A rental firm hires out machines to packing halls that need cartons stacked for a few weeks or months. It needs a mobile palletizing robot arm with its own infeed conveyor. Hirers' staff bump it, crash it and move it often, so damage must stay cheap and local. Between palletizing jobs the firm fits other tools and works with them at any angle.

Cartons arrive closed, touch their neighbours once stacked, and must not fall when the machine stops. The site provides guarding, which the machine must obey. This is a middle-priced product.

The maker is a machine builder with its own welding, sheet-metal and machining shops. Its deburring tumbler takes only small pieces, and the volume won't pay for hard tooling.

| Need | Target or limit |
|---|---|
| Volume | 150 a year |
| Carton | 490 × 310 × 330 mm, 15 kg |
| Pallet | 1200 × 1200 × 150 mm |
| Load | four cartons a layer, an 800 mm square block centred on the pallet, to 2.5 m above the floor |
| Infeed height | 900 ± 50 mm |
| Pace | 6 cartons a minute |
| Mass, with conveyor | 1,200 kg at most |
| Floor space, without pallet | 3.2 × 2.4 m |
| Doorway when moved | 1.8 m wide, 2.8 m high; parts may be unbolted |
| Moving | rolled on smooth indoor floors |
| Supply | 380 V three-phase with neutral, 16 A; air at 6 bar |
| Tool face | ISO 9409-1-50-4-M6 |
| Stop or power cut | carton stays held |
| Set-up | two fitters, one day |
| Surroundings | 5 to 40 °C, cardboard dust |

**Design reasoning**

**What the top layer asks**

1. **The hardest move is passing over a neighbour, not setting down.** Seven layers end at 2.46 m, and the carried carton's underside must clear that. With 330 mm of carton and 489 mm from cup lips to wrist centre, the wrist rises to 3.28 m. The far carton's centre lies 1,321 mm from the waist axis.

2. **The base is T-shaped, so that the pallet tucks in.** Behind a 1,500 mm front beam the base narrows to 880 mm, and the pallet's centre stands 1,065 mm to the side. Beside a 1,500 mm rectangle it would stand about 310 mm further out, and the arm could not make the move above.

3. **The arm rides on a lift.** The links are 820 and 1,045 mm with a 90 mm elbow offset, which gives 1,869 mm from shoulder to wrist.
   - With the lift down, the shoulder is at 1,380 mm. The wrist would have to rise 1.90 m, which is out of reach.
   - With 570 mm of stroke the rise is 1.33 m and the horizontal distance 1.19 m: 1.78 m in all, within reach. The wrist then bends 118° of its 120°, which leaves about 20 mm of height to spare.
   - A fixed column of the raised height would also reach. In the same posture it makes the machine just over 3 m tall, so the arm would have to be folded for a 2.8 m doorway, and it keeps the arm's weight high while rolling.
   - The raised arm still reaches the conveyor, so the lift can move between layers, and 150 mm/s is enough.

**Holding up a long arm**

4. **Six axes, not four.** A four-axis palletizer saves two small drives, but it can't tilt the other tools.

5. **Shoulder and elbow are sized level and outstretched.** I estimate 47 kg for the upper arm, 43 kg for elbow and forearm, and 40 kg for wrist, gripper and carton.
   - Shoulder: (47 × 0.41 + 43 × 1.05 + 40 × 1.87) × 9.81 = 1,370 N m. The reducer is rated 1,600 N m; the motor offers 18.6 × 121 = 2,250 N m before losses.
   - Elbow: (43 × 0.23 + 40 × 1.05) × 9.81 = 510 N m. The reducer is rated 600 N m; the motor offers 1,390 N m.

6. **Iron near the shoulder, aluminium from the elbow on.** Each kilogram at the wrist costs 10 N m at the elbow, where 90 N m is spare. Elbow, forearm and wrist castings are therefore A356. The upper arm is ductile iron with 8 mm walls. It stands on one side only: the reducers' main bearings take the tilt, so a second cheek would add only width and weight.

7. **The waist is hollow.** A motor on the axis would block the harness. The motor stands behind it and drives a 96-tooth centre gear with a 29-tooth pinion; with the 36.75:1 reducer that makes 122:1. A 54 mm bore passes the 34 mm harness. Static tilt is 1,370 + 130 × 0.135 × 9.81 = 1,540 N m, against 2,450 N m allowed.

8. **The wrist motors sit near the elbow.** At the wrist they would add load and send power cables through the roll joint. Three 400 W motors instead drive concentric shafts of 25, 17 and 10 mm. The price is mitre gears, and joints whose motors must move together.

9. **The carton hangs down while it travels.** At 5 m/s² sideways, carton and gripper ask (15 × 0.65 + 10 × 0.38) × 5 = 68 N m of the roll and bend axes, rated 76 and 82 N m. Held out level they ask 133 N m, under the 178 N m peak, and with the forearm level too they take the elbow to 510 + 133 = 640 N m, over its rated 600. Both are allowed only briefly.

**A lift that survives a broken belt**

10. **A 32 × 10 ball screw carries about 350 kg,** or 3.4 kN. The drive is rated 10 kN. The weight turns the screw back with 3.4 kN × 10 mm / 2π = 5.4 N m before losses. A 16 N m brake sits on the screw itself, so it can catch the arm if the belt breaks. A switch counts the screw's turns and reveals such a break.

11. **Four carriages run on two size 30 rails.** The moment is 1,540 N m + 3.4 kN × 70 mm = 1.78 kN m. Over two pairs 160 mm apart that is 5.6 kN each, against a 38.7 kN rating.

12. **The ends have room to stop.** A switch trips 8 mm past the working stroke and the lift stops about 10 mm later. Buffers wait at 22 mm.

**Gripping cartons that touch**

13. **Suction from above.** Side jaws have no room between stacked cartons. Twenty-four 60 mm cups give 24 × 95 = 2,280 N against 147 N of weight; the surplus is for leaky board.

14. **Power releases the carton; it doesn't hold it.** The ejector hangs on its valve's normally open port, ahead of the emergency dump valve. Vacuum continues after a stop or power cut while air lasts. A pressure switch has the carton set down if air fails.

15. **The infeed squares each carton.** Rollers stand at 88.9 mm, so a 490 mm carton always rests on at least five. A pusher with 200 mm of stroke moves it over to the side guide, leaving 7 mm of play.

**Surviving hirers**

16. **The waist stop is a cheap fuse.** A 15 mm mild-steel dog meets a sleeved pin. At 2,450 N m peak and a 160 mm lever it sees 15 kN, about 220 MPa at its 32 mm neck against a yield of 235; bending right through takes half as much load again, so it stays straight. In a crash it bends and is replaced on two shoulder screws, sparing the castings.

17. **Outriggers slide out.** Without them the base is 1,500 mm wide. Even the whole 9 kN on one foot, 265 mm beyond the beam, gives about 110 MPa in the 100 × 50 × 5 tube, under half of what S235 bears before it yields, 235 MPa. The rear feet are bolted down against tipping in a hard stop.

18. **Most cables are covered or plugged.** The harness runs inside the column; a sleeve covers the loops at shoulder and elbow. The cables of the turret's and elbow's motors and the gripper's hose hang outside. The conveyor has one plug for its motor, one for its signals, and an air hose; these cross the floor, as the mains cable, the air supply and the guard's cable do behind the cabinet. All need a cable ramp over them before release, or someone will trip. A third socket takes the site's guard switch into the stop circuit.

**Making 150 a year**

- Arm housings: sand castings over cores, with mostly 1.5° draft, and 3 mm of stock on machined faces, or 5.5 mm where a wide face has draft. Patterns suit this volume; dies don't.
- Base, mast and column: S235 weldments. Rail, carriage and arm seats are milled after welding, which removes its distortion.
- Cabinet: 2 mm sheet, laser-cut and bent. Large panels don't fit the tumbler, so their edges need a 0.3 mm break at the bench.
- Gears: 42CrMo4, turned and hobbed. Wrist tubes: 100Cr6, hardened and ground, because needle cages run directly in them.
- Bought: servos with brakes and absolute encoders, reducers, rails, screw, belts, mitre gears, cups, rollers and controls.

**Assembly and service**

1. Weld the base; fit outriggers, castors and feet.
2. Bolt on mast and rails, lower the column in front of them with its screw and drive inside, and bolt it to the carriages.
3. Fit the cabinet and electrics.
4. Join turret, waist reducer and foot on a bench, then bolt them to the column. Add motors, upper arm and elbow.
5. Build the forearm and wrist complete on a bench; four long screws hold them to the elbow.
6. Fit gripper and hoses, place the conveyor, level, anchor and teach.

Doors on both sides reach the drives and controls. A window shows the wrist's motor belts, but changing them means taking the forearm off.

**Check against the brief**

- Volume: met without hard tooling.
- Carton and 2.5 m stack: met with seven layers, 2.46 m high; 1.78 of 1.87 m reach, only about 20 mm of air over a neighbour, so the far cartons go down first; torques within ratings on estimated masses.
- Infeed height: met, 915 mm.
- Pace: to be tested; I estimate 8 s a carton on the top layer.
- Mass: met on estimate; the program states 950 kg, but its parts add up to about 1,040 kg.
- Floor space: met, about 2.9 × 2.1 m.
- Doorway: met, 1.5 m wide without outriggers and about 2.5 m high with the lift down.
- Rolling: met for the arm and its base, on smooth floors only, with about 900 kg on castors good for 4 × 350 = 1,400 kg; missed for the conveyor, which has no castors and needs a trolley. Before release its legs must get castors, which its feet lift clear of the floor in use. The base's beams clear the floor by 7 mm on the castors. They catch a tilting machine, but also any sill, and forks don't fit under.
- Supply: air met, as ejector and pusher work at 6 bar. Current not shown: 8 kW is 12 A only at a power factor of one, and 16 A needs at least 0.76. The drives' factor must be worked out before release, and line chokes added if it is lower.
- Tool face: met, four M6 on a 50 mm circle round a 31.5 mm pilot. Any tool angle: met for light tools, up to 76 N m at the wrist and 33 N m about the flange's own axis, within the wrist's bend of 120° each way; 15 kg held out level is for short spells only. The gripper's hose limits roll and flange to half a turn each way.
- Carton held: met while air lasts; missed if a power cut stops the hall's compressor too, as the carton then falls. Before release a 50-litre bottle of compressed air at 200 bar, chained up outside the guard and opened for each shift, must take over by itself, through a pressure reducer set just under the line's 6 bar, a relief valve and a non-return valve. Its 50 × 200 = 10,000 litres last over ten minutes even if the ejector uses 700 l/min, its full suction; whether a leaky carton can be taken down in that time is to be tried.
- Guarding: met, by the guard's socket in the stop circuit.
- Cheap, local damage: met at the waist only. Shoulder, elbow and wrist have no mechanical end stops and rely on the controller. Before release shoulder, elbow and wrist bend each need a stop with a cheap part that gives first, the wrist's set past 120° so that the top layer keeps its 118°; roll and flange would damage only the hose. A crash can also come short of any stop, so the gripper's stem must bend before the wrist's reducers suffer; sizes are to be worked out, and weight added at the wrist eats into the elbow's spare 90 N m.
- Set-up in a day: to be tested. Base and conveyor need twelve floor anchors.
- Heat and dust: to be tested.
- Price: not costed.

The model doesn't yet have the changes named above as needed before release: it still lacks the cable ramp, the conveyor's castors, the air bottle with its reducer and valves, the stops at shoulder, elbow and wrist bend, and a gripper stem made to bend first.

Weak spots still open: the lift's harness bends at only 3.6 times its diameter, so its life needs testing; if that is short, the harness must be split into thinner ones. The pallet has 25 mm of room beside the base and 5 mm behind the front deck. That 5 mm is too little for hirers' staff: the pallet's place must move 20 mm back, which puts the far carton only 3 mm further out. Loads that fill the whole pallet, which the brief doesn't ask for, can be passed over only up to about 2.3 m.

design.py (build123d, millimetres) builds the pieces and their assembly, and ends with product, the parts list, where each made piece names the folder of its shop programs. Its other words: bodies: what moves as one, the first standing still; joins: how the copies of a body hold; joints: a tree, each at 0 in the pose drawn; stops: copies that meet at the end of a range; couples: gears, screws, belts and cables; cables: drawn only; order: each copy with the way it comes from, and how far; show: about six seconds of the product at work; yearly: how many are made in a year; spec: the ratings, loads, sizes and flows of such a product; drives: what moves each axis; tools: tool points with their payload. Part 1 of 8:

FILE: design.py
"""Mobile carton palletizer: a six-axis arm with a vacuum gripper on a lifting column, its cabinet, base and infeed conveyor."""

import functools
import math
from bisect import bisect
from collections import namedtuple
from itertools import accumulate, pairwise

from build123d import *


X, Y, Z = Vector(1, 0, 0), Vector(0, 1, 0), Vector(0, 0, 1)
ORIGIN = Vector(0, 0, 0)

# ---- Axes and pose. The arm looks along -y; J1 stands over the origin.
COLUMN_TOP, LIFT_STROKE = 1080, 570
SHOULDER_OUT, SHOULDER_UP = 135, 300
UPPER_ARM, ELBOW_OFFSET, FOREARM = 820, 90, 1045
WAIST_ANGLE, SHOULDER_ANGLE, ELBOW_ANGLE = 1.5, -2.5, 8.5  # from straight ahead, upright and square to the upper arm

# ---- Metric screws: pitch, clearance hole, head diameter and key of ISO 4762
PITCH = {3: 0.5, 4: 0.7, 5: 0.8, 6: 1, 8: 1.25, 10: 1.5, 12: 1.75, 14: 2, 16: 2}
CLEAR = {3: 3.4, 4: 4.5, 5: 5.5, 6: 6.6, 8: 9, 10: 11, 12: 13.5, 14: 15.5, 16: 17.5}
HEAD = {3: 5.5, 4: 7, 5: 8.5, 6: 10, 8: 13, 10: 16, 12: 18, 14: 21, 16: 24}
KEY = {3: 2.5, 4: 3, 5: 4, 6: 5, 8: 6, 10: 8, 12: 10, 14: 12, 16: 14}
CLINCH = {4: (5.4, 7.9, 2), 5: (6.4, 8.7, 2), 6: (8.7, 11, 4)}  # self-clinching nuts: hole, body and its height
RIVET_NUT = (6, 9, 1, 8.7)  # M4: hole, head, its height, and the body's length once it is set
G14, G14_PITCH = 13.16, 1.337  # ISO 228 G1/4
LEAD_IN = 0.5  # chamfer at the mouth of every seat
EDGE_BREAK, FINGER_HOLE = 0.3, 23  # on the cut edges that a hand meets, and on holes over this size
PILOT_PLAY, LARGE_PILOT_PLAY = 0.04, 0.1  # comes off each spigot; from 80 across
SLOT_TRAVEL = 0.6  # the second of two close fits is a slot that points at the first
BEARING_GRIP = 0.01  # M7, as each outer ring has one shoulder only
SQUEEZED = 0.8  # what is left of an O-ring's cord or a flat gasket
STOCK, DRAFT = 3, 1.5  # on machined faces of castings; degrees
FACED = 1  # comes off a plate or bar that is milled flat in its weldment
CROWN = 5.5  # the stock at the parting, where a wide face has draft

# ---- Base
DECK_TOP, DECK = 105, 15
BEAM_HIGH, BEAM_WIDE, BEAM_WALL = 80, 60, 4
FRONT_BEAM_WIDE, FRONT_BEAM_WALL = 120, 5
BASE_FRONT, BASE_NECK, BASE_REAR = -930, -590, 880
BASE_WIDE, SPINE_WIDE = 1500, 880
TIE_Y = (-210, 160, 350, BASE_REAR - BEAM_WIDE / 2)
OUTRIGGER, OUTRIGGER_WALL, OUTRIGGER_LONG, OUTRIGGER_TIP = (100, 50), 5, 530, 1050
OUTRIGGER_BLOCK, OUTRIGGER_SCREW_X = 70, (520, 700)
NUT_BAR, NUT_BAR_LONG = (30, 15), 280  # in each outrigger
FOOT_STUD, FOOT_PAD, FOOT_SOLE, FOOT_TALL, FOOT_DRIVE = 16, 64, 4, 124, 12
ANCHOR_PLATE, ANCHOR_HEXAGON = 6, (13, 16)  # spanner flats on the stud, just above the plate
REAR_FOOT = Vector((SPINE_WIDE + OUTRIGGER_BLOCK) / 2, BASE_REAR - 55)  # beside the spine; bolted to the floor, against tipping in a hard stop
CASTORS = [(s * 290, y) for s in (-1, 1) for y in (-480, 600)]
CASTOR_HIGH, CASTOR_WHEEL, CASTOR_TRAIL, CASTOR_HOLES = 87, 62, 22, (80, 60)
EYE_X, EYE_Z, EYE_BOSS, EYE_COLLAR = 340, 65, (22, 22), (30, 2)

# ---- Lift
# Past each end of the working stroke: a limit switch trips, then the saddle meets the buffers, and then they have room to give.
# From 150 mm/s the lift stands 10 mm after the switch, 7.5 of them in the 50 ms that switch and brakes take
LIMIT_TRIP, OVERTRAVEL, BUFFER_ROOM = 8, 22, 12
COLUMN, COLUMN_WALL, COLUMN_BOTTOM, COLUMN_HEAD = 290, 6, 228, 19
MAST_FOOT, MAST_FOOT_Y, MAST_FOOT_THICK, BELT_WAY = 440, (-160, 315), 20, 110
MAST_BOLT = 14
MAST_SCREWS = [(s * x, y) for s in (-1, 1) for x, y in ((200, -135), (200, -20), (200, 100), (95, 285))]
POST, POST_WALL, POST_TOP, RAIL_X, RAIL_SUNK = (60, 100), 10, 1035, 180, 2.5
RAIL_LONG, RAIL_PITCH, RAIL_SCREWS, RAIL_BOTTOM, RAIL_SECTION, RAIL_WAIST = 900, 80, 11, 130, (28, 26), 20.5  # size 30 profile rail
CARRIAGE, CARRIAGE_HIGH, CARRIAGE_HOLES, CARRIAGE_Z = (97.4, 60), 45, 40, (215, 375)
SADDLE, SADDLE_THICK, SADDLE_PLATE, SADDLE_SUNK = 424, 20, 25, 4
MAST_TIE, STOP_PLATE_FRONT, STOP_SCREWS, STOP_HEEL = (40, 60), COLUMN / 2 + 4, (50, 0, 6, 1), 28  # the stop plate levers on the tie's rear edge, so far behind its screws
LIMIT_X, LIMIT_SIDES, LIMIT_GAP, SWITCH_LONG = 128, (-1, 1), 2, 66  # the upper switch is on the post that the column's plug doesn't pass
STOP_PLATE, TOP_BUFFER, BOTTOM_BUFFER = 15, (20, 20), (40, 30)
TOP_BUFFERS, BOTTOM_BUFFERS = (36, 0, 8, 1), (50, 0, 4, 1)  # pitch and count; the drive's peak force presses each row with 6.7 MPa, and by about 4 mm
SCREW_Y, SCREW_D, SCREW_LEAD, SCREW_LONG, SCREW_SHOULDER = 70, 32, 10, 740, 280  # ball screw 32 x 10
SCREW_JOURNAL, SCREW_END, SCREW_KEYS, SCREW_WASHER = (25, 113), (18, 29), (8, 6), (8.4, 23, 4)
# The column and the loaded arm drive the screw back with 4.4 N m; its own brake holds 16 N m, with or without the belt
SCREW_BRAKE, BRAKE_HUB, BRAKE_CIRCLE, BRAKE_PLUG = (102, 38), (42, 40), 90, Vector(63, 0, 24)
COUNT_CIRCLE, COUNT_TABS, COUNT_TAB = 128, 8, 16  # the disc by which the controller sees the screw turn
NUT_BODY, NUT_FLANGE, NUT_CIRCLE, NUT_SEAT, NUT_PLATE = (50, 90), (80, 12), 65, 334, (116, 19)
BRIDGE, BRIDGE_Y, BRIDGE_THICK, BRIDGE_BAR, BRIDGE_WAY = 356, (-135, 125), 20, (25, 50), (108, -20)
BRIDGE_LEDGE = (28, 14)  # the lowest carriage screws and their key pass over the bridge's ends
THRUST_BEARING, THRUST_HOUSING, THRUST_CIRCLE, THRUST_CAP, THRUST_SCREW_SUNK = (25, 52, 15), 90, 72, 10, 9.5  # 7205, a pair
LIFT_PULLEYS, LIFT_BELT, LIFT_BELT_WIDE, LIFT_BELT_Z = (28, 56), 95, 25, 151  # a belt's width is free under the pulleys, in the slot of the mast's foot
LIFT_MOTOR_SUNK, LIFT_MOTOR_SLIDE, NUT_STRIP = 8, (-2, 8), (16, 124, 10)  # in its pocket in the bridge the motor slides out to tighten the belt, and in to change it
HARNESS, HARNESS_EXIT, HARNESS_HOLE, HEAD_HOLE, BULKHEAD_HOLES = 34, (-100, 375), 64, 90, ((128, 700), (100, 160))
HARNESS_BEND, HARNESS_SLANT = 122, 12  # the lift's loop rolls on 3.6 diameters; the column's plug is turned outward, to give it the width between the posts
COLUMN_EARTH_X, CONNECTOR_HIGH = 10, 66

# ---- Cabinet
SHEET = 2
CABINET_WIDE, CABINET_TOP, NOSE_CHAMFER = 456, 1060, 28
CABINET_FRONT, CABINET_SEAM, CABINET_REAR = -286, 290, 820
DESK_START, DESK_LOW = 560, 790
PANEL_FRONT, PANEL_SCREW_Y, PANEL_SCREW_Z, CONSOLE_SCREW_Y, PANEL_LAP = -254, (-235, 276), (200, 600, 1000), 304, 30
FOOT_FLANGE, FOOT_FLANGE_WIDE, FOOT_FLANGE_HOLE, FOOT_FLANGE_PITCH = 40, 340, 25, 140
DOORWAY_Y, DOORWAY_Z, DOOR_LAP, DOOR_DEEP, DOOR_OPEN = (375, 675), (200, 765), 10, 15, 90
HINGE, HINGE_OUT, HINGE_Z = (12, 60), 8, (290, 675)
LOCK_FROM_EDGE, LOCK_CAM = 35, 38
VENT, VENT_HOLE, VENT_SCREWS, VENT_AT = 150, 116, 134, (470, 905)
FAN_AT = Vector(120, CABINET_REAR, 300)  # the air comes in under the drives, and leaves by the two vents above them
LAMP_AT, PANEL_HOLE, PANEL_THREAD, GLAND = (146, 463), 22.5, 22, 20
SCREEN, SCREEN_HOLE, SCREEN_SCREWS, SCREEN_AT = (286, 228), (258, 200), (274, 216), (-50, 180)  # across and down the desk
STOP_BUTTON_AT, START_BUTTON_AT, ISOLATOR_AT = (160, 90), (160, 180), (160, 275)
INLETS = {"mains": (190, 160), "air": (-70, 680), "resistor": (45, 440), "valve": (-85, 470)}  # glands in the rear wall
CONVEYOR_SOCKET, CONVEYOR_SOCKETS = 44, [Vector(70, CABINET_REAR, 165), Vector(-70, CABINET_REAR, 230)]  # for its motor, and for its signals
GUARD_SOCKET = Vector(-50, CABINET_REAR, 380)  # the same article, for the gate switch or scanner of the site's guard
REAR_SOCKETS = [*CONVEYOR_SOCKETS, GUARD_SOCKET]
DUMP_VALVE_AT = Vector(-175, CABINET_REAR, 360)
BACKPLATE_END, BACKPLATE_TOP, BACKPLATE_THICK, BACKPLATE_FOOT_Y, BACKPLATE_SCREW_Z = 775, 790, 4, 570, (260, 480, 740)
BACKPLATE_WAY, BACKPLATE_WAYS = 44, {"lift": (400, 150), "filter": (735, 200), "feeds": (735, 400), "signals": (735, 560)}  # for cables
Unit = namedtuple("Unit", "looks wide high deep places sockets")  # places as (along the wall, z); the screws of those on the backplate lie within the doorways
DRIVE_SOCKETS = ("bus out", "bus in", "encoder", "battery", "torque off", "brake", "motor", "mains", "link", "resistor")
LARGE_DRIVE = Unit(X, 80, 170, 175, [*[(620 - 95 * k, 655) for k in range(3)], (417, 410)], DRIVE_SOCKETS)  # J1, J2, J3 and the lift
SMALL_DRIVE = Unit(X, 40, 160, 150, [(485 + 48 * k, 410) for k in range(3)], DRIVE_SOCKETS[:-2])
INVERTER = Unit(X, 65, 140, 135, [(641, 410)], ("torque off", "command", "motor", "mains"))
FILTER = Unit(X, 130, 70, 60, [(590, 255)], ("load", "line"))
BATTERY = Unit(X, 80, 50, 30, [(430, 255)], ("battery",))
CONTROLLER = Unit(-X, 200, 110, 90, [(490, 688)], ("bus", "screen", "inverter", "desk", "24 V", "arm", "safety", "brakes", "inputs", "outputs"))
SUPPLY = Unit(-X, 50, 200, 115, [(640, 640)], ("mains", "24 V"))
RESISTOR = Unit(Y, 100, 300, 80, [(130, 590)], ("resistor",))
AIR_UNIT = Unit(Y, 90, 110, 55, [(-170, 600)], ("arm", "supply", "switch", "pusher"))
UNITS, REAR_UNITS, UNIT_TAB, UNIT_TAB_THICK, UNIT_SOCKET = (LARGE_DRIVE, SMALL_DRIVE, INVERTER, FILTER, BATTERY, CONTROLLER, SUPPLY), (RESISTOR, AIR_UNIT), 14, 4.5, 10
DIN_RAIL_LONG, DIN_RAIL_Y, DIN_RAIL_Z = 300, 525, (450, 340, 240)  # EN 60715, 35 x 7.5
Module = namedtuple("Module", "wide high deep rail places")  # on a DIN rail, places as y
SAFETY_RELAY, FUSES, CONTROL_BREAKER, BREAKER = Module(45, 99, 114, 0, [420]), Module(75, 70, 60, 0, [490]), Module(36, 85, 70, 0, [565]), Module(54, 85, 70, 0, [620])
CONTACTOR, BRANCH_BREAKER, TERMINALS = Module(45, 80, 86, 1, [470, 420]), Module(54, 85, 70, 1, [560, 620]), Module(240, 60, 48, 2, [525])
TERMINAL_PITCH = 14
BOARD, BOARD_AT, BOARD_HOLES, BOARD_STANDOFF, BOARD_THICK = (190, 80), (485, 565), (180, 70), 12, 1.6
BOARD_INLET, BOARD_PLUG_Y, BOARD_CHANNELS, CHANNEL_PITCH = -80, 28, 8, 15.24
EARTH_Z, EARTH_Y, EARTH_LUG = 250, -190, Vector(24, 0, 4)  # the studs in the cabinet, those in the hood, and each lug's mouth
DECK_EARTHS = [(150, EARTH_Y), (-150, EARTH_Y), (-185, 480)]

# ---- Servos, each with a brake and an absolute encoder; flanges to IEC 60072 practice
Servo = namedtuple("Servo", "frame long flange pilot circle screw shaft shaft_long key")
SERVO_180 = Servo(180, 222, 18, 114.3, 200, 12, 35, 65, 10)
SERVO_130 = Servo(130, 190, 13, 110, 145, 8, 22, 50, 6)
SERVO_60 = Servo(60, 120, 8, 50, 70, 5, 14, 30, 5)

# ---- Reducers: the flange seats on z = 0, the body lies below it, the output looks up
Reducer = namedtuple("Reducer", "flange thick circle count screw body deep out_z out out_circle out_count out_screw")
WAIST_REDUCER = Reducer(236, 24, 218, 8, 10, 200, 12, 63, 170, 130, 12, 12)
SHOULDER_REDUCER = Reducer(238, 22, 218, 12, 10, 196, 40, 40, 160, 124, 12, 12)
ELBOW_REDUCER = Reducer(184, 18, 168, 12, 8, 150, 36, 34, 120, 92, 12, 10)
WAVE_25 = Reducer(115, 9, 102, 12, 4, 90, 27.5, 21, 76, 57, 12, 4)
WAVE_20 = Reducer(95, 8, 84, 12, 3, 74, 25.5, 19, 62, 46, 8, 4)
WaveShaft = namedtuple("WaveShaft", "bore d end circle long")  # the hollow input of a strain wave unit
WAVE_SHAFT = {WAVE_25: WaveShaft(29, 35, 42, 35.5, 33.5), WAVE_20: WaveShaft(21, 26, 34, 27.5, 31.5)}
WAIST_RATIO, ARM_RATIO, WAVE_25_RATIO, WAVE_20_RATIO = 36.75, 121, 80, 50

# ---- Arm foot and turret, heights from the column's top
FOOT, FOOT_THICK, FOOT_DRUM, FOOT_HIGH, FOOT_FLOOR = 272, 28, 258, 85, 27
FOOT_SCREWS = [(a * u, b * v) for a in (-1, 1) for b in (-1, 1) for u, v in ((118, 88), (88, 118))]
FOOT_DOWELS, FOOT_SEAT = [(-120, 62), (120, -62)], FOOT_THICK - 2
FOOT_RIB, FOOT_RIB_ANGLES, FOOT_RIB_TOP = (18, 11), (225, 247), 78
WAIST_STOP_Y, WAIST_STOP, WAIST_STOP_PIN, STOP_BOSS = 163, (40, 18), (25, 45), (60, 46)  # pin and boss bear the 45 kN at which the dog gives
STOP_PIN_SUNK, STOP_PIN_GRIP, KNOCK_OUT = WAIST_STOP_PIN[1] - WAIST_STOP[1], 0.02, 16  # the pin is pressed down to a ledge, and driven out from below
STOP_BOSS_UNDER = OVERTRAVEL + BUFFER_ROOM + 2 - (COLUMN_TOP - CABINET_TOP)  # the boss stays above the cabinet when the lift overruns
TUBE_O_RING, FOOT_O_RING = (60, 2), (96, 2)
TURRET_SEAT, TURRET_DISC, TURRET_ROOF = 87, 280, 144
PINION_WIDE, PINION_LONG, PINION_HUB, PINION_SCREW_Z = 20, 53, 40, 38
GEAR_MODULE, PINION_TEETH, WHEEL_TEETH, GEAR_Z, GEAR_WIDE, BACKLASH = 2, 29, 96, 108, 18, 0.16
WAIST_SLEEVE, WAIST_SLEEVE_FLANGE, WHEEL_CIRCLE = (64, 84), 110, 94
CABLE_TUBE, CABLE_TUBE_FLANGE, CABLE_TUBE_CIRCLE, WAIST_SEAL = (54, 60), 92, 76, (60, 80, 8)
WAIST_MOTOR_Z, MOTOR_PAD = 170, 146
SHOULDER_SEAT_X, SHOULDER_SEAL, SHOULDER_SLEEVE = -100, (50, 72, 8), 50
# The dog stays straight under J1's peak torque, 15.6 kN. In a crash its neck bends at 1270 N m: by 13 degrees for the 290 J of the loaded arm and
# its motor at 110 degrees a second, by 24 for the bare arm's 540 J at 170. It is then replaced
DOG_Y, DOG_Z, DOG_THICK, DOG_HOLES, DOG_HEAD, DOG_NECK, DOG_TIP, DOG_LONG = -152, 108, 15, 50, (76, 30), 32, 16, 60
DOG_SCREW, DOG_SHOULDER, DOG_THREAD, DOG_SCREW_HEAD = 10, (12, 30), 16, (18, 9)  # ISO 7379; of the 80 kN that shear a shoulder, that in the dog's hole takes 63 and that in its slot 44
POCKET_LIP, POCKET_WALL_TOP, POCKET_BLEND = 10, 48, 22  # above this height over J2, the wall round the motor is only a lip
TURRET_LUG, TURRET_LUG_AT = 26, (-113, -188, 166)
NECK_Z, NECK_HIGH, NECK_WALL, NECK_WINDOW = 162, 48, 13, 36  # the cored hollow under the shoulder
CLAMP_AT, CLAMP_Z, CLAMP_HOLES, CLAMP_HIGH, CLAMP_BOSS_X = (112, 32), 140, 56, 50, 128
# Rows: height, back and front (forward is plus), right and left side, fullness, parting
TURRET_ROWS = [(96, 24, 150, -114, 88, 3.5, 0), (128, 40, 182, -114, 82, 3.5, 0), (175, 46, 220, -112, 70, 4, 0),
               (235, 28, 248, -112, 62, (3.2, 8), 0), (285, 12, 260, -112, 60, (3.2, 8), 0), (425, 10, 260, -112, 60, (3.2, 8), 0)]
# The neck's wall counts from the faced seat of the J2 reducer
NECK_ROWS = [TURRET_ROWS[1], *[(*row[:3], SHOULDER_SEAT_X + 1, *row[4:]) for row in TURRET_ROWS[2:4]]]

# ---- Upper arm, from the shoulder axis up; rows as for the turret
ARM_PARTING, ARM_WALL = -152, 8
ARM_ROWS = [(z, back, front, outer, inner, (2.4, 2.6), ARM_PARTING) for z, back, front, outer, inner in (
    (-114, -114, 114, -222, -134), (15, -113, 113, -226, -134), (80, -98, 96, -232, -134), (150, -78, 74, -236, -130), (290, -58, 68, -234, -118),
    (440, -50, 62, -220, -112), (590, -58, 54, -198, -109), (700, -74, 58, -184, -112), (770, -88, 78, -178, -114), (812, -92, 90, -176, -114), (912, -92, 92, -176, -114))]
ARM_CREASES = ((0.8, 0.62), (1, 0.55), (1, 0), (1, -0.6), (0.62, -0.95))  # shares of the half width, and of the depth inward or outward from the parting
HUB_RIB, HUB_RIB_ANGLE, HUB_LUG, HUB_LUG_ANGLE, LIFTING_HOLES = 12, 26, 22, 17, [(-160, -58, 700), (-172, -96, 80)]
Hub = namedtuple("Hub", "z reducer face_x floor_x cover_x window cover lug_x")  # each end of the upper arm
SHOULDER_HUB = Hub(0, SHOULDER_REDUCER, -134, -160, -226, 150, 180, -116)
ELBOW_HUB = Hub(UPPER_ARM, ELBOW_REDUCER, -114, -138, -176, 116, 144, -103)
CLAMPING_PAD = (231, 50, 14, -32)  # across, high, and deep to each side of the parting
COVER_SEAT_WALL = 6  # the core is drawn back under the shoulder cover's faced seat
ARM_COVER, ARM_EARTH = 3, Vector(SHOULDER_HUB.floor_x, -32, -10)
BUNDLE, CONDUIT, CONDUIT_BORE, CONDUIT_THREAD, CONDUIT_BEND = 24, 34, 29, 40, 40
CONDUIT_MOUTH = Vector(CONDUIT_BEND + 12, 0, CONDUIT_BEND + 6)

# ---- Elbow, from the elbow axis
OCTAGON, HOUSING_WALL, ELBOW_BACK, ELBOW_BARREL = 200, 7, 40, 198
ELBOW_SEAT_X, ELBOW_MOTOR_X, ELBOW_POCKET, ELBOW_SEAL, ELBOW_SLEEVE = -86, 22, 178, (35, 52, 7), 35
ELBOW_WINDOW, ELBOW_WINDOW_Z, ELBOW_COVER = 57, 141, 84
BELT_WINDOW, BELT_WINDOW_Y, BELT_COVER, BELT_COVER_SCREWS, BELT_COVER_SUNK = (80, 56), -140, (104, 78), (92, 66), 1.5  # in front of the upper arm
ELBOW_MOUNT_Y, ELBOW_MOUNT_HOLES = -4, (52, 36)  # four tapped holes on top, for what a user mounts there; screws blank them
VALVE_END_CAP = (34, 8, 40)
VALVE_OUTLET, VALVE_INLET, COIL_PLUG = Vector(0, -34, 62), Vector(0, 40, 9), Vector(0, 72, 56)
ELBOW_GLAND, GLAND_HOLES = 25, (((-3.5, 0, 10), (5.5, -3, 4), (5.5, 3, 4)), ((-4, 0, 8), (4.5, 0, 6)))  # hose, valve and vacuum switch; the two of J3
VALVE_SCREW_Y, VALVE_AT, VALVE_HOLES, ELBOW_GLAND_Y, BRACKET = (-174, -150), (0, -250, 211), 28, (-100, -50), 3

# ---- Forearm and wrist, from the wrist centre; y runs back to the elbow
ROLL_SEAM, ROLL_DISC, ROLL_RING, ROLL_SEAT = 196, 10, 138, 225
FOREARM_ROOT, HOUSING_SEAM, FOREARM_TUBE, FOREARM_SPIGOT = 675, 845, 116, 120
CORNER_SCREW, ROOT_FLANGE, CORNER_BOSS = (46, 66), 14, 25
SCALLOP, SCALLOP_OUT = 100, 119  # the screws' seats are milled from the side
MOTOR_PLATE, MOTOR_PLATE_THICK, MOTOR_PLATE_SUNK = 185, 10, 6
PLATE_BEARING_FLOAT = 1  # the J4 unit locates the roll tube; its rear bearing has room to slide as the warm forearm outgrows the tube
MOTOR_STOOL, STOOL_WALLS, MOTOR_PLAY = (26.5, 90), (40, 74), 0.5  # a stool's inner and outer edge; where its two walls begin, and the width over them
WRIST_MOTORS, WRIST_MOTOR_OUT, WRIST_MOTOR_SLIDE, FOREARM_SOCKET = {"J4": Z, "J5": X, "J6": -X}, 57.5, (-1, 2), 44
WRIST_BELT_Y = {"J4": 862, "J5": 875, "J6": 888}
MOTOR_STEP = {axis: y - WRIST_BELT_Y["J4"] for axis, y in WRIST_BELT_Y.items()}  # each belt runs 23 from its motor's flange, within the shaft's 30
WRIST_SHAFTS = {"J4": (25, 21), "J5": (17, 13), "J6": (10, 0)}  # outside and bore, one within the other
WRIST_KEY, WRIST_KEY_LONG, HUB_LONG, HUB_SCREW_Z = 3, 10, 20, 12  # DIN 6885 A 3 x 3 x 10
# Outward, in each end of a tube. The two needle cages take the belt's pull, and hold the shaft within so straight that the J6 shaft would whirl only at 7000 rpm
TUBE_STACK = ("stop", "cage", "ring", "cage", "ring")
STACK_LONG, STACK_SHOULDER = {"stop": 6, "cage": 13, "ring": 20}, 0.5
RACEWAY_LONG = sum(STACK_LONG[part] for part in TUBE_STACK)
BELT_PITCH, BELT_WIDE, PULLEY_TEETH, BEND_PULLEY_TEETH = 5, 9, 28, 36  # HTD 5M
PULLEY_GROOVE, BELT_BACK = (4, 3.2), 1.2  # a belt's back lies so far outside its pitch line
ELBOW_BELT, BEND_BELT, TWIST_BELT = 51, 95, 72  # teeth
BEND_MITRE_Y, TWIST_MITRE_Y = 152.5, 105
MITRE_MODULE, MITRE_TEETH, MITRE_FACE, MITRE_SPIRAL, MITRE_SHIM = 1.5, 24, 7, 35, 0.5  # they run at up to 9 m/s, in grease; the shim sets the backlash
MITRE_MESH, MITRE_LEAD = 4, 380  # over its last 4 mm into mesh a spiral gear turns like a screw of this lead
MITRE_FRONT, MITRE_SCREW, MITRE_BACK = 13, 27.5, 33  # from the cones' apex to the gear's front, set screw and back
BEND_SEAT_X, BELT_FLOOR_X, COVER_X, COVER_THICK = 48, 73, 98, 14
BEND_BELT_X, TWIST_BELT_X = 88, 101
IDLER_Y, IDLER_Z, IDLER_SPACERS = 50, (18.5, -17), (8, 21)  # for the J5 and the J6 belt
IDLER_THROW, IDLER_COLLAR, IDLER_GRIP, IDLER_ROOM = 3, (23, 2), 5, 40
COVER_HIGH, COVER_BACK, COVER_CHAMFER, BELT_ROOM = 90, 190, 1.5, 68
CARTRIDGE, CARTRIDGE_FLANGE, CARTRIDGE_FLATS, CARTRIDGE_HOLES, CARTRIDGE_BOSS = 40, (64, 8), 46, 52, 54
RETAINER, RETAINER_CIRCLE, GEAR_SLEEVE = (36, 4), 28, 13  # they locate the J6 shaft's bearing and its gear
CIRCLIP, CIRCLIP_GROOVE = (9.6, 1, 13.2), 1.1  # DIN 471 10 x 1: groove, thickness and outside
ROLL_PILOT, ROLL_CIRCLE, ROLL_SCREW_ANGLES, ROOT_FRONT = 84, 122, (72, 115, 158, 202, 245, 288), 76
# Rows: y, the side plate's outer and inner face (minus x), bottom, top, fullness, parting
SIDE_ROWS = [(-62, -110, -62, -62, 62, 5, 0), (15, -110, -62, -62, 62, 5, 0), (70, -110, -62, -59, 59, 5, 0), (100, -110, -56, -58, 58, 5, 0),
             (150, -110, -20, -58, 58, 4.5, 0), (204, -110, -14, -58, 58, 4.5, 0)]
WRIST_BARREL, WRIST_END_X, WRIST_CAP, WRIST_BORE, WRIST_CAP_CIRCLE = 124, -66, 26, 96, 110
DISC_O_RING, CAP_O_RING, CARTRIDGE_O_RING = (ROLL_PILOT, 2), (WRIST_BORE, 2), (CARTRIDGE, 1.5)  # they close the two gear rooms
CARTRIDGE_SEAL, SEALED_SPIGOT = (10, 18, 4), 5.5
NOSE, NOSE_NECK, TWIST_SEAT_Z, NOSE_RING, NOSE_END_Z = 116, 92, -93, 106, -120
STUB_ROOM_Z = -38  # the bore round the J6 stub ends clear of the seat of the J5 screws
NECK_RIB, NECK_RIB_Z, NECK_RIB_OUT = (10, 22), (-20, -76), 50
TOOL_FLANGE, FLANGE_Z, TOOL_CIRCLE, TOOL_PILOT, TOOL_SEAL = 63, -124, 50, 31.5, (63, 71, 5)  # ISO 9409-1-50-4-M6
BEARING_6800, BEARING_6900, BEARING_6903, BEARING_6805, IDLER = (10, 19, 5), (10, 22, 6), (17, 30, 7), (25, 37, 7), (20, 32, 10)  # all with contact seals, 2RS
HOSE, GUIDE_TUBE, GUIDE_LONG, GUIDE_RISE, GUIDE_AHEAD = 10, (18, 1.5), 350, 5.5, 150
GUIDE_SEAT, GUIDE_SCREWS, GUIDE_RISER, GUIDE_HIGH = Vector(90, 115, 54), 56, -10, 18

# ---- Gripper
ADAPTER, ADAPTER_THICK, STEM_CIRCLE, STEM_SCREWS, STEM_FLANGE_THICK = 104, 11, 86, 10, 8
STEM, STEM_WALL, STEM_LONG, STEM_PLATE, STEM_PLATE_THICK = 50, 2, 222, (120, 110), 6
EJECTOR, EJECTOR_CAP, EJECTOR_SCREWS = (130, 266, 30), 12, (96, 84)
GRIPPER, LID_THICK, LID_WEB, GASKET, CUP_PLATE_THICK, GRIPPER_RIM = (250, 420), 18, 6, 1, 15, 16
SUCTION_PORT, SUCTION_SEAL, EJECTOR_INLET_Y = 20, (28, 2.5), -104
CUP, CUP_HIGH, CUP_FITTING, CUP_GRID, CUP_PITCH = 60, 42, 12, (4, 6), (62, 68)

# ---- Conveyor
CONVEYOR_X, CONVEYOR_INSIDE, CONVEYOR_Y, SIDE_RAIL_Z, SIDE_RAIL_FLANGE, SIDE_RAIL_THICK = -50, 690, (-1845, -868), (815, 912), 30, 3
ROLLER, ROLLERS, FIRST_ROLLER_Y, ROLLER_Z, AXLE = 50, 11, -1800, 890, 12
CHAIN_PITCH, CHAIN_ROLLER, SPROCKET_TEETH, ROLLER_LINKS, DRIVE_LINKS = 12.7, 8.5, 14, 28, 64  # ISO 606 08B-1
AXLE_SCREW, ROLLER_START, RAIL_END_THICK, RAIL_END_SCREW_Z = 8, 56, 6, (835, 865)
SPROCKET_X, DRIVE_CHAIN_ANGLE = (17, 37), 56  # from the left rail; below level
LEG, LEG_WALL, LEG_Y, LEG_BOTTOM, LEG_PLATE, LEG_TIE_TOP = (50, 80), 3, (-1700, -1040), 110, 20, 525
LEG_VENT, LEG_VENT_Z = 10, 730  # lets the air out of a leg as it is welded shut
SHELF_X, SHELF_Y, SHELF_THICK = (-372, 272), (-1740, -1490), 10
SHIELD_X, SHIELD_Y, SHIELD_TOP, SHIELD_THICK = (-425, -302), -1542, 812, 5
GEARMOTOR_X, GEARMOTOR_LONG, GEARMOTOR_D, GEARMOTOR_FEET = -300, 390, 150, (70, 130)
GEARMOTOR_SHAFT, GEARMOTOR_KEY, GEARMOTOR_FOOT, GEARMOTOR_SLIDE = 18, 6, 15, 10  # its feet are slotted, to tighten the chain
END_STOP_TOP, END_STOP_DEEP, GUARD_TOP, GUARD_WIDE, GUARD_SKIRT, GUARD_SCREW_Y = 1115, 25, 934, 84, 898, (-1790, -1490, -1190, -930)
PUSHER_X, PUSHER_LONG, PUSHER_Z, PUSHER_THICK, PUSHER_STROKE, PUSHER_GAPS = -335, 525, (920, 1005), 8, 200, (5, 8)
PUSHER_BEAM, PUSHER_BEAM_WALL = (80, 40), 6
PUSHER_LEG, YOKE_THICK, CYLINDER, CYLINDER_HOLES, CYLINDER_PLATE = 24, 10, (260, 110, 48), (200, 40), 12
YOKE_HIGH = CYLINDER[2] - 2 * 3  # like the cylinder's end plate, it runs 3 under the beam
GUIDE_FACE_X, GUIDE_RAIL_Y, GUIDE_Z, GUIDE_GAPS, GUIDE_ROD = 190, (-1500, -885), 983, (4, 8), 12
GUIDE_BRACKET_Z = (836, 864)
SENSOR_Y, SENSOR_Z, SENSOR_BACK, SENSOR_PLATE = -1060, 1032, -36, 4
BOX, BOX_AT, BOX_GLANDS, BOX_GLAND, PUSHER_VALVE_Y = (80, 70, 130), (200, -1700), (-24, 0, 24), (18, 22), -1180
CLIP, CLIP_X, CLIP_Z = (30, 36, 18), (-165, 60), 690

# ---- What it works on
PALLET, PALLET_HIGH, PALLET_AT = 1200, 150, (1065, 15)
CARTON, LAYERS = (490, 310, 330), 7

# ---- Sizes that follow from those above
DECK_UNDER = DECK_TOP - DECK
CASTOR_AXLE = Vector(0, CASTOR_TRAIL, CASTOR_WHEEL / 2 - CASTOR_HIGH)
BEAM_Z = DECK_UNDER - BEAM_HIGH / 2
FRONT_BEAM_Y = BASE_FRONT + FRONT_BEAM_WIDE / 2
OUTRIGGER_Z = DECK_UNDER - FRONT_BEAM_WALL - OUTRIGGER[1] / 2
MAST_BASE = DECK_TOP + MAST_FOOT_THICK
SADDLE_Z = (MAST_BASE + BOTTOM_BUFFER[1] + OVERTRAVEL, POST_TOP - TOP_BUFFER[1] - OVERTRAVEL - LIFT_STROKE)
LIMIT_Z = (SADDLE_Z[0] - LIMIT_TRIP, SADDLE_Z[1] + LIFT_STROKE + LIMIT_TRIP)
SADDLE_FACE, SADDLE_BACK = COLUMN / 2 + SADDLE_THICK, COLUMN / 2 + SADDLE_PLATE
COLUMN_SOCKET, COLUMN_EARTH = (Vector(x, SADDLE_BACK, HARNESS_EXIT[1]) for x in (HARNESS_EXIT[0], COLUMN_EARTH_X))
COLUMN_PLUG_WAY = (-Z).rotate(Axis.Y, HARNESS_SLANT)
RAIL_SEAT = SADDLE_FACE + CARRIAGE_HIGH
POST_Y = RAIL_SEAT - RAIL_SUNK + POST[1] / 2
MAST_TIE_Y = POST_Y + 27.5  # the column's plug passes in front of it
STOP_SCREW_Y = MAST_TIE_Y + MAST_TIE[0] / 2 - STOP_HEEL
BRIDGE_UNDER = MAST_BASE + BRIDGE_BAR[1] - FACED
BRIDGE_TOP = BRIDGE_UNDER + BRIDGE_THICK
BULKHEAD_Y = CABINET_SEAM + PANEL_LAP
DOOR_WIDE, DOOR_HIGH = DOORWAY_Y[1] - DOORWAY_Y[0] + 2 * DOOR_LAP, DOORWAY_Z[1] - DOORWAY_Z[0] + 2 * DOOR_LAP
DOOR_Z, LOCK_X = sum(DOORWAY_Z) / 2, HINGE_OUT + DOOR_WIDE - LOCK_FROM_EDGE
LOCK_GRIP = DOOR_DEEP / 2 + HINGE_OUT + SHEET + 0.7  # from the door's face to the cam, which passes 0.7 behind the wall
DESK_SLOPE = math.degrees(math.atan2(CABINET_TOP - DESK_LOW, CABINET_REAR - DESK_START))
WALL_X = CABINET_WIDE / 2 - SHEET
WAIST_MOTOR_Y = GEAR_MODULE * (PINION_TEETH + WHEEL_TEETH) / 2
SHOULDER = Vector(0, -SHOULDER_OUT, SHOULDER_UP)
MOTOR_PLATE_Y = HOUSING_SEAM - MOTOR_PLATE_SUNK
SHOULDER_PLUGS = [(SHOULDER - X * 44 + out * 120, out) for out in (-Y, Z)]  # a filler and a vent for each grease room
WAIST_PLUGS = [(Vector(0, WAIST_MOTOR_Y, 140) + out * (MOTOR_PAD / 2 - 1), out) for out in (X, -X)]
ELBOW_PLUGS = [(X * -30 + out * (ELBOW_BARREL / 2 - 3), out) for out in (-Z, Y)]
HOUSING_PLUGS = [(Vector(-3.5, 146) + out * 58, out) for out in (Z, -Z)]
CAP_PLUGS = [(Vector(0, side * 28, WRIST_END_X - WRIST_CAP + 3), -Z) for side in (-1, 1)]
IDLER_SCREWS = [Vector(BELT_FLOOR_X, IDLER_Y, z) for z in IDLER_Z]
BELT_COVER_SEAT = Vector(BELT_COVER_SUNK - OCTAGON / 2, BELT_WINDOW_Y, ELBOW_OFFSET)
ELBOW_FRONT = HOUSING_SEAM - FOREARM
ELBOW_TOP = ELBOW_OFFSET + OCTAGON / 2 - 1
FOREARM_FRONT = ROLL_SEAM + ROLL_DISC + 1
SEAT_6900 = BEARING_6900[1] - BEARING_GRIP
BEND_OUTPUT_X = BEND_SEAT_X - WAVE_25.out_z
WRIST_WALL_X = BEND_OUTPUT_X - 7
COVER_RIM = (COVER_HIGH - BELT_ROOM) / 2
COVER_SCREWS = [(COVER_RIM / 2 - COVER_HIGH / 2, 0), (COVER_BACK - COVER_RIM / 2, 0), *[(y, s * (COVER_HIGH - COVER_RIM) / 2) for y in (30, 130) for s in (-1, 1)]]
RIM_SCREWS = [*[(s * (GRIPPER[0] - GRIPPER_RIM) / 2, k * 2 * CUP_PITCH[1]) for s in (-1, 1) for k in (-1, 0, 1)],
              *[(k * CUP_PITCH[0], s * (GRIPPER[1] - GRIPPER_RIM) / 2) for s in (-1, 1) for k in (-1, 1)]]
ROLLER_PITCH = (ROLLER_LINKS - SPROCKET_TEETH) * CHAIN_PITCH / 2
DRIVE_CHAIN_SPAN = (DRIVE_LINKS - SPROCKET_TEETH) * CHAIN_PITCH / 2
SPROCKET_R = CHAIN_PITCH / (2 * math.sin(math.pi / SPROCKET_TEETH))
ROLLER_Y = [FIRST_ROLLER_Y + k * ROLLER_PITCH for k in range(ROLLERS)]
LEFT_WEB_X = CONVEYOR_X - CONVEYOR_INSIDE / 2
RIGHT_WEB_X = CONVEYOR_X + CONVEYOR_INSIDE / 2
LEG_OUT = CONVEYOR_INSIDE / 2 + SIDE_RAIL_FLANGE - LEG[0] / 2
SHELF_TOP = LEG_TIE_TOP + SHELF_THICK
GEARMOTOR_AXIS = Vector(GEARMOTOR_X, FIRST_ROLLER_Y + DRIVE_CHAIN_SPAN * math.cos(math.radians(DRIVE_CHAIN_ANGLE)), ROLLER_Z - DRIVE_CHAIN_SPAN * math.sin(math.radians(DRIVE_CHAIN_ANGLE)))
PUSHER_LEG_Y = [ROLLER_Y[k] + ROLLER_PITCH / 2 for k in PUSHER_GAPS]
PUSHER_Y = sum(PUSHER_LEG_Y) / 2
CYLINDER_Z = SIDE_RAIL_Z[0] - PUSHER_BEAM[1] - CYLINDER[2] / 2
CYLINDER_X = PUSHER_X + PUSHER_THICK + YOKE_THICK + CYLINDER_PLATE + PUSHER_STROKE
GUIDE_BRACKET_Y = [ROLLER_Y[k] + ROLLER_PITCH / 2 for k in GUIDE_GAPS]
GUIDE_CLAMP_X = SIDE_RAIL_FLANGE + 17
STEM_TOP = FLANGE_Z - ADAPTER_THICK
STEM_BOTTOM = STEM_TOP - STEM_FLANGE_THICK - STEM_LONG
EJECTOR_TOP = STEM_BOTTOM - STEM_PLATE_THICK
LID_TOP = EJECTOR_TOP - EJECTOR[2]
CUP_PLATE_UNDER = LID_TOP - LID_THICK - SQUEEZED * GASKET - CUP_PLATE_THICK
CUP_LIPS = CUP_PLATE_UNDER - CUP_FITTING - CUP_HIGH
OUTRIGGER_X = OUTRIGGER_TIP - OUTRIGGER_BLOCK - OUTRIGGER_LONG / 2
NUT_BAR_X = OUTRIGGER_X - (OUTRIGGER_LONG - NUT_BAR_LONG) / 2
BOTTOM_BUFFER_Y, TOP_BUFFER_Y = SADDLE_BACK - SADDLE_PLATE / 2, STOP_PLATE_FRONT + TOP_BUFFER[0] / 2
POST_LONG, POST_MIDDLE = POST_TOP - MAST_BASE, (POST_TOP + MAST_BASE) / 2
RAIL_SCREW_Z = [RAIL_BOTTOM + RAIL_LONG / 2 + RAIL_PITCH * (k - (RAIL_SCREWS - 1) / 2) for k in range(RAIL_SCREWS)]
BAR_X, BAR_Y, BAR_LONG = (BRIDGE - BRIDGE_BAR[0]) / 2, sum(BRIDGE_Y) / 2, BRIDGE_Y[1] - BRIDGE_Y[0]
LIMIT_SCREWS = [(RAIL_SEAT + 28, z + s * 12, side) for z, side in zip(LIMIT_Z, LIMIT_SIDES) for s in (-1, 1)]
COLUMN_LONG, COLUMN_MIDDLE = COLUMN_TOP - COLUMN_HEAD - COLUMN_BOTTOM, (COLUMN_TOP - COLUMN_HEAD + COLUMN_BOTTOM) / 2
THRUST_TOP = SCREW_SHOULDER - BRAKE_HUB[1] - THRUST_CAP
THRUST_FLOOR = THRUST_TOP - 2 * THRUST_BEARING[2]
COUNT_Z = SCREW_SHOULDER - SCREW_JOURNAL[1]
LIMIT_AHEAD, COUNT_AHEAD = RAIL_SEAT + SHEET - SADDLE_BACK - LIMIT_GAP, BRIDGE_TOP - COUNT_Z - LIMIT_GAP
WALL_BOTTOM, WALL_TOP = DECK_TOP + 5, CABINET_TOP - SHEET
RAIL_MIDDLE_Y, SIDE_RAIL_LONG = sum(CONVEYOR_Y) / 2, CONVEYOR_Y[1] - CONVEYOR_Y[0]
LEG_LONG = SIDE_RAIL_Z[0] - LEG_BOTTOM
RAIL_END_OUT = (SIDE_RAIL_THICK + SIDE_RAIL_FLANGE) / 2

# ---- The links' frames, as the arm stands
ON_COLUMN = Pos(0, 0, COLUMN_TOP)
ON_TURRET = ON_COLUMN * Rot(0, 0, WAIST_ANGLE)
ON_ARM = ON_TURRET * Pos(SHOULDER) * Rot(SHOULDER_ANGLE, 0, 0)
ON_ELBOW = ON_ARM * Pos(0, 0, UPPER_ARM) * Rot(ELBOW_ANGLE, 0, 0)
ON_FOREARM = ON_ELBOW * Pos(0, -FOREARM, ELBOW_OFFSET)
ON_WRIST = ON_FOREARM * Rot(-SHOULDER_ANGLE - ELBOW_ANGLE, 0, 0)
ON_DESK = Pos(0, DESK_START, CABINET_TOP) * Rot(-DESK_SLOPE, 0, 0)
DESK_UP = Plane(ON_DESK).z_dir
ON_DOORS = [Pos(CABINET_WIDE / 2 + HINGE_OUT, DOORWAY_Y[1] + DOOR_LAP + HINGE_OUT, DOOR_Z),
            Pos(-CABINET_WIDE / 2 - HINGE_OUT, DOORWAY_Y[0] - DOOR_LAP - HINGE_OUT, DOOR_Z) * Rot(0, 0, 180)]


# ======== Features. Each works on the part being built; the machined ones are noted for the piece's program.

Cut = namedtuple("Cut", "kind points axis sizes")
CUTS = []
LOW, HIGH = (Align.CENTER, Align.CENTER, Align.MIN), (Align.CENTER, Align.CENTER, Align.MAX)
UPRIGHT = Plane(ORIGIN, x_dir=Z, z_dir=X)  # rows run up, and the mould parts across x
LENGTHWISE = Plane(ORIGIN, x_dir=Y, z_dir=Z)


def piece(make):
    """Builds a piece once, and keeps the list of its machined features with it."""
    @functools.cache
    def built(*sizes):
        CUTS.clear()
        part = make(*sizes)
        part.cuts = list(CUTS)
        return part
    return built


def across(axis):
    """The two directions that span a face which looks along the axis."""
    return (Y, Z) if abs(axis.X) > 0.5 else (X, Z) if abs(axis.Y) > 0.5 else (X, Y)


def at(point, axis=Z, toward=None):
    """The place with its z along the axis."""
    return Plane(Vector(point), x_dir=across(axis)[0] if toward is None else toward, z_dir=axis).location


def spots(centre, axis, d, angles):
    u, v = across(axis)
    return [Vector(centre) + (u * math.cos(math.radians(a)) + v * math.sin(math.radians(a))) * (d / 2) for a in angles]


def ring(centre, axis, d, count):
    """A bolt circle, its holes set evenly off the centre lines."""
    return spots(centre, axis, d, [(k + 0.5) * 360 / count for k in range(count)])


def grid(centre, axis, pitch_u, pitch_v, count_u=2, count_v=2):
    u, v = across(axis)
    return [Vector(centre) + u * (pitch_u * (i - (count_u - 1) / 2)) + v * (pitch_v * (j - (count_v - 1) / 2)) for i in range(count_u) for j in range(count_v)]


def level(points, z):
    return [Vector(x, y, z) for x, y, *_ in points]


def shifted(points, by):
    return [Vector(p) + by for p in points]


def spun(profile):
    """The solid of revolution about z of a closed outline of (r, z)."""
    return Solid.revolve(Face(Wire.make_polygon([(r, 0, z) for r, z in profile])), 360, Axis.Z)


def revolved(profile, points=(ORIGIN,), axis=Z, mode=Mode.ADD):
    with Locations(*[at(p, axis) for p in points]):
        add(spun(profile), mode=mode)


def rod(start, axis, d, long, mode=Mode.ADD):
    revolved([(0, 0), (d / 2, 0), (d / 2, long), (0, long)], [start], axis, mode)


def block(xs, ys, zs, mode=Mode.ADD):
    with Locations((sum(xs) / 2, sum(ys) / 2, sum(zs) / 2)):
        Box(abs(xs[1] - xs[0]), abs(ys[1] - ys[0]), abs(zs[1] - zs[0]), mode=mode)


def about(size, middle=0):
    return middle - size / 2, middle + size / 2


def turned(corners, edge=LEAD_IN):
    """A lathe piece from its section, counter-clockwise in (r, z); every outside corner is chamfered."""
    profile = []
    for k, corner in enumerate(corners):
        a, b, c = Vector(corners[k - 1]), Vector(corner), Vector(corners[(k + 1) % len(corners)])
        come, go = (b - a).normalized(), (c - b).normalized()
        outside = corner[0] > 0 and come.cross(go).Z > 0.99
        profile += [(p.X, p.Y) for p in ((b - come * edge, b + go * edge) if outside else (b,))]
    revolved(profile)
    CUTS.append(Cut("turn", [ORIGIN], Z, {"profile": profile}))


def stock_section(axis, **section):
    """Bar or tube about the origin; w lies along the next axis and h along the one after."""
    next_axis = Y if axis.X else Z if axis.Y else X
    with BuildSketch(Plane(ORIGIN, x_dir=next_axis, z_dir=axis)) as outline:
        if "d" in section:
            Circle(section["d"] / 2)
            if section.get("wall"):
                Circle(section["d"] / 2 - section["wall"], mode=Mode.SUBTRACT)
        elif "wall" in section:
            RectangleRounded(section["w"], section["h"], 2 * section["wall"])
            RectangleRounded(section["w"] - 2 * section["wall"], section["h"] - 2 * section["wall"], section["wall"], mode=Mode.SUBTRACT)
        else:
            Rectangle(section["w"], section["h"])
    return outline.sketch


def sawn(axis, long, **section):
    extrude(stock_section(axis, **section), long / 2, both=True)
    CUTS.append(Cut("saw", [ORIGIN], axis, {"long": long, **section}))

def folded(plane, line, thick, wide):
    """Sheet along a middle line in the plane, bent at an inside radius of one thickness, and as wide as given, half to each side."""
    points = [Vector(p) for p in line]
    ways = [(b - a).normalized() for a, b in zip(points, points[1:])]
    sides = []
    for side in (1, -1):
        edges, last = [], points[0] + Z.cross(ways[0]) * (side * thick / 2)
        for corner, come, go in zip(points[1:], ways, ways[1:]):
            turn, half = math.copysign(1, come.cross(go).Z), math.radians(come.get_angle(go)) / 2
            centre = corner - come * (1.5 * thick * math.tan(half)) + Z.cross(come) * (turn * 1.5 * thick)
            arc = [centre - Z.cross(way) * (turn * 1.5 * thick - side * thick / 2) for way in (come, (come + go).normalized(), go)]
            edges += [Edge.make_line(last, arc[0]), Edge.make_three_point_arc(*arc)]
            last = arc[2]
        sides += [*edges, Edge.make_line(last, points[-1] + Z.cross(ways[-1]) * (side * thick / 2))]
    ends = [Edge.make_line(p + Z.cross(w) * (thick / 2), p - Z.cross(w) * (thick / 2)) for p, w in ((points[0], ways[0]), (points[-1], ways[-1]))]
    extrude(plane * Face(Wire(sides + ends)), wide / 2, both=True)


def pierce(points, axis, d, thick):
    """Holes that the laser cuts with the outline."""
    revolved([(0, 1), (0, -thick - 1), (d / 2, -thick - 1), (d / 2, 1)], points, axis, Mode.SUBTRACT)


def break_edges(thick):
    """Chamfers the cut edges on both sides of a plate or panel that is too large for the tumbler."""
    CUTS.append(Cut("break", [ORIGIN], Z, {"blank": solid()}))
    normals = {}
    for face in faces():
        for edge in face.edges():
            normals.setdefault(edge, []).append(face.normal_at(edge @ 0.5))
    square = [edge for edge, pair in normals.items() if abs(pair[0].dot(pair[-1])) < 0.01 and abs(edge.length - thick) > 0.001]
    chamfer([edge for edge in square if not edge.is_closed or edge.length > math.pi * FINGER_HOLE], EDGE_BREAK)


def chamfer_rim(axis):
    """The chamfer mill runs round the face that stands furthest out along the axis."""
    top = Face(faces().group_by(Axis(ORIGIN, axis))[-1].sort_by(SortBy.AREA)[-1].outer_wire())
    chamfer(top.edges(), EDGE_BREAK)
    CUTS.append(Cut("chamfer", [top.center()], axis, {"face": top, "wide": EDGE_BREAK}))


def slots(points, axis, d, travel, thick):
    """Pierced slots that let a screw slide along the face's second direction."""
    with BuildSketch(*[Plane(at(Vector(p) + axis, axis)) for p in points]) as outline:
        SlotCenterToCenter(travel, d, rotation=90)
    extrude(outline.sketch, -thick - 2, mode=Mode.SUBTRACT)


def drill(points, axis, d, deep, blind=False, reamed=False):
    """Holes from a face that looks along the axis; a blind one ends in the drill's point."""
    revolved([(0, 0), (0, -deep - 0.18 * d * blind), (d / 2, -deep), (d / 2, 0)], points, axis, Mode.SUBTRACT)
    CUTS.append(Cut("drill", list(map(Vector, points)), axis, {"d": d, "deep": deep, "blind": blind, "reamed": reamed}))


def fitted_slot(point, axis, wide, thick):
    """A hole drilled right through, and milled to a slot, H7 wide, that runs along the face's first direction."""
    drill([point], axis, wide - 0.2, thick)
    with BuildSketch(Plane(at(point, axis))) as outline:
        SlotCenterToCenter(SLOT_TRAVEL, wide)
    extrude(outline.sketch, -thick, mode=Mode.SUBTRACT)
    CUTS.append(Cut("slot", [Vector(point)], axis, {"wide": wide, "deep": thick}))


def tap(points, axis, m, deep, blind=True, pitch=None):
    """Tapped holes; a blind one is drilled three pitches past its thread."""
    pitch = pitch or PITCH[m]
    core = round(m - pitch + 0.01, 1)
    floor = [(0, -deep - 3 * pitch - 0.18 * core), (core / 2, -deep - 3 * pitch), (core / 2, -deep)] if blind else [(0, -deep)]
    revolved([(0, 0), *floor, (m / 2, -deep), (m / 2, 0)], points, axis, Mode.SUBTRACT)
    CUTS.append(Cut("tap", list(map(Vector, points)), axis, {"d": m, "pitch": pitch, "core": core, "deep": deep, "blind": blind}))


def stud(point, axis, m, long, pitch=None):
    """An outside thread of a bought part."""
    rod(point, axis, m, long)
    CUTS.append(Cut("stud", [Vector(point)], -axis, {"d": m, "pitch": pitch or PITCH[m], "deep": long, "blind": True}))


def spot_face(points, axis, d, rise):
    """Flat seats for screw heads: all is cut away from each point out to rise."""
    revolved([(0, 0), (d / 2, 0), (d / 2, rise), (0, rise)], points, axis, Mode.SUBTRACT)
    CUTS.append(Cut("spot face", list(map(Vector, points)), axis, {"d": d, "rise": rise}))


def counterbore(seats, axis, m, grip, rise):
    """For cap screws whose heads bear at the seats."""
    spot_face(seats, axis, HEAD[m] + (1 if m < 8 else 2), rise)
    drill(seats, axis, CLEAR[m], grip)


def bore(floor, axis, d, rise, seat=False):
    """A round pocket from its floor out to rise; a seat is H7 and has a lead-in at its mouth."""
    mouth = [(d / 2, rise - LEAD_IN), (d / 2 + LEAD_IN, rise)] if seat else [(d / 2, rise)]
    revolved([(0, 0), (d / 2, 0), *mouth, (0, rise)], [floor], axis, Mode.SUBTRACT)
    CUTS.append(Cut("bore", [Vector(floor)], axis, {"d": d, "rise": rise, "seat": seat}))


def face_off(floor, axis, d, rise, spigot=0):
    """Faces all that stands within d / 2 of the point, out to rise; a spigot of that diameter stays."""
    revolved([(spigot / 2, 0), (d / 2, 0), (d / 2, rise), (spigot / 2, rise)], [floor], axis, Mode.SUBTRACT)
    CUTS.append(Cut("face", [Vector(floor)], axis, {"d": d, "rise": rise, "spigot": spigot}))


def scallops(points, axis, d, deep):
    """Cut from the side with a disc cutter whose arbor stands along the axis; its top stops at the points."""
    revolved([(0, 0), (0, -deep), (d / 2, -deep), (d / 2, 0)], points, axis, Mode.SUBTRACT)
    CUTS.append(Cut("scallop", list(map(Vector, points)), axis, {"d": d, "deep": deep}))


def skim(floor, axis, size, rise):
    """Faces a rectangle that is open to all sides, out to rise."""
    with Locations(at(floor, axis)):
        Box(*size, rise, align=LOW, mode=Mode.SUBTRACT)
    CUTS.append(Cut("skim", [Vector(floor)], axis, {"size": size, "rise": rise}))


def pocket(floor, axis, outline, rise):
    """A milled pocket of that outline, from its floor out to rise."""
    faces = [at(floor, axis) * face for face in outline.faces()]
    extrude(Sketch(faces), rise, dir=axis, mode=Mode.SUBTRACT)
    CUTS.append(Cut("pocket", [Vector(floor)], axis, {"faces": faces, "rise": rise}))


def milled_slots(points, d, travel, thick):
    """Slots along y, milled right through from a face that looks up."""
    with BuildSketch(mode=Mode.PRIVATE) as outline:
        SlotCenterToCenter(travel, d, rotation=90)
    for point in points:
        pocket(point - Z * (thick + 0.4), Z, outline.sketch, thick + 0.4)


def rounded_rectangle(wide, high, radius):
    with BuildSketch() as outline:
        RectangleRounded(wide, high, radius)
    return outline.sketch


def slab(plane, xs, ys, thick, radius=0):
    """A rectangle of plate that lies on the plane."""
    with BuildSketch(plane) as outline:
        with Locations((sum(xs) / 2, sum(ys) / 2)):
            if radius:
                RectangleRounded(xs[1] - xs[0], ys[1] - ys[0], radius)
            else:
                Rectangle(xs[1] - xs[0], ys[1] - ys[0])
    extrude(outline.sketch, thick)


def hexagon(start, axis, flats, long, mode=Mode.ADD):
    with BuildSketch(Plane(at(start, axis))) as outline:
        RegularPolygon(flats / 2, 6, major_radius=False)
    extrude(outline.sketch, long, mode=mode)


def lean(length):
    """What the draft takes off over that length."""
    return length * math.tan(math.radians(DRAFT))


def drafted_ends(ends, half, along=Y, pull=X):
    """A body's two ends stand there on the parting, and fall off by the draft to each side of it."""
    side = [(half, ends[0] + lean(half)), (half, ends[1] - lean(half))]
    with BuildSketch(Plane(ORIGIN, x_dir=pull, z_dir=pull.cross(along))) as outline:
        Polygon((0, ends[0]), *side, (0, ends[1]), *[(-x, y) for x, y in side[::-1]], align=None)
    extrude(outline.sketch, 4 * half, both=True, mode=Mode.INTERSECT)


# ======== Lofted bodies


def section(x, y0, y1, z0, z1, n, mid, slope, side):
    """The outline across X at x: y0 to y1 wide at height mid, z0 to z1 high. n: 2 an ellipse, 3 full, 6 nearly square; (above, below) if they differ. Both halves lean in from mid by slope, the draft."""
    y, half, edges = (y0 + y1) / 2, (y1 - y0) / 2, []
    for high, power in zip((z1 - mid, z0 - mid), n if isinstance(n, tuple) else (n, n)):
        if abs(high) < 1e-6:
            edges.append(Edge.make_line((x, y1, mid), (x, y0, mid)))
            continue
        lean = min(slope * abs(high), 0.6 * half)
        turns = [k * math.pi / 400 for k in range(401)]
        rise = [abs(math.sin(t)) ** (2 / power) if 0 < k < 400 else 0 for k, t in enumerate(turns)]
        fine = [Vector(x, y + (half - lean * r) * math.copysign(abs(math.cos(t)) ** (2 / power), math.cos(t)), mid + high * r) for t, r in zip(turns, rise)]
        run = [0, *accumulate((b - a).length for a, b in zip(fine, fine[1:]))]
        spots = [(bisect(run, s := run[-1] * k / 12) - 1, s) for k in range(1, 12)]
        points = [fine[0], *(fine[i] + (fine[i + 1] - fine[i]) * ((s - run[i]) / (run[i + 1] - run[i])) for i, s in spots), fine[-1]]
        ways = [Vector(0, -lean, way * high).normalized() * (run[-1] / 12) for way in (1, -1)]
        edges.append(Edge.make_spline(points, ways, parameters=list(range(13)), scale=False))
    return Wire([edges[side < 0], Edge.make_line((x, y0, mid), (x, y1, mid))] if side else edges)


def creased(x, y0, y1, z0, z1, n, mid, slope, side):
    """The upper arm's outline: a flat band along each edge, a bevel to the crowned outer face, and a step to the round inner one."""
    y, half = (y0 + y1) / 2, (y1 - y0) / 2
    corners = [(wide * half, deep * (z1 - mid if deep > 0 else mid - z0)) for wide, deep in ARM_CREASES]
    front, back = ([Vector(x, y + way * (out - min(slope * abs(z), 0.3 * half)), mid + z) for out, z in corners] for way in (1, -1))
    lines = lambda points: [Edge.make_line(a, b) for a, b in zip(points, points[1:])]
    return Wire([*lines(front), Edge.make_three_point_arc(front[-1], (x, y, z0), back[-1]), *lines(back[::-1]), Edge.make_three_point_arc(back[0], (x, y, z1), front[0])])


def rounded(s, depth, how):
    """Rows that close the end s over depth: a "dome", a barrel about "y" or "z" (which narrows at its tip, for draft), or "flat" with an edge of that radius."""
    x, y0, y1, z0, z1, n, mid = s
    y, out = (y0 + y1) / 2, []
    for f in (0.12, 0.2, 0.3, 0.4, 0.5, 0.6, 0.7, 0.8, 0.87, 0.93, 0.97, 0.99, 1):
        fy, fz = {"dome": (f, f), "y": (1, f), "z": (f, 1 - (1 - f) ** 4 * 1.3), "flat": (1, 1)}[how]
        edge = abs(depth) * (1 - f) * (how == "flat")
        out.append((x + depth * (1 - math.sqrt(1 - f * f)), y + (y0 - y) * fy + edge, y + (y1 - y) * fy - edge, mid + (z0 - mid) * fz + edge, mid + (z1 - mid) * fz - edge, n, mid))
    return out
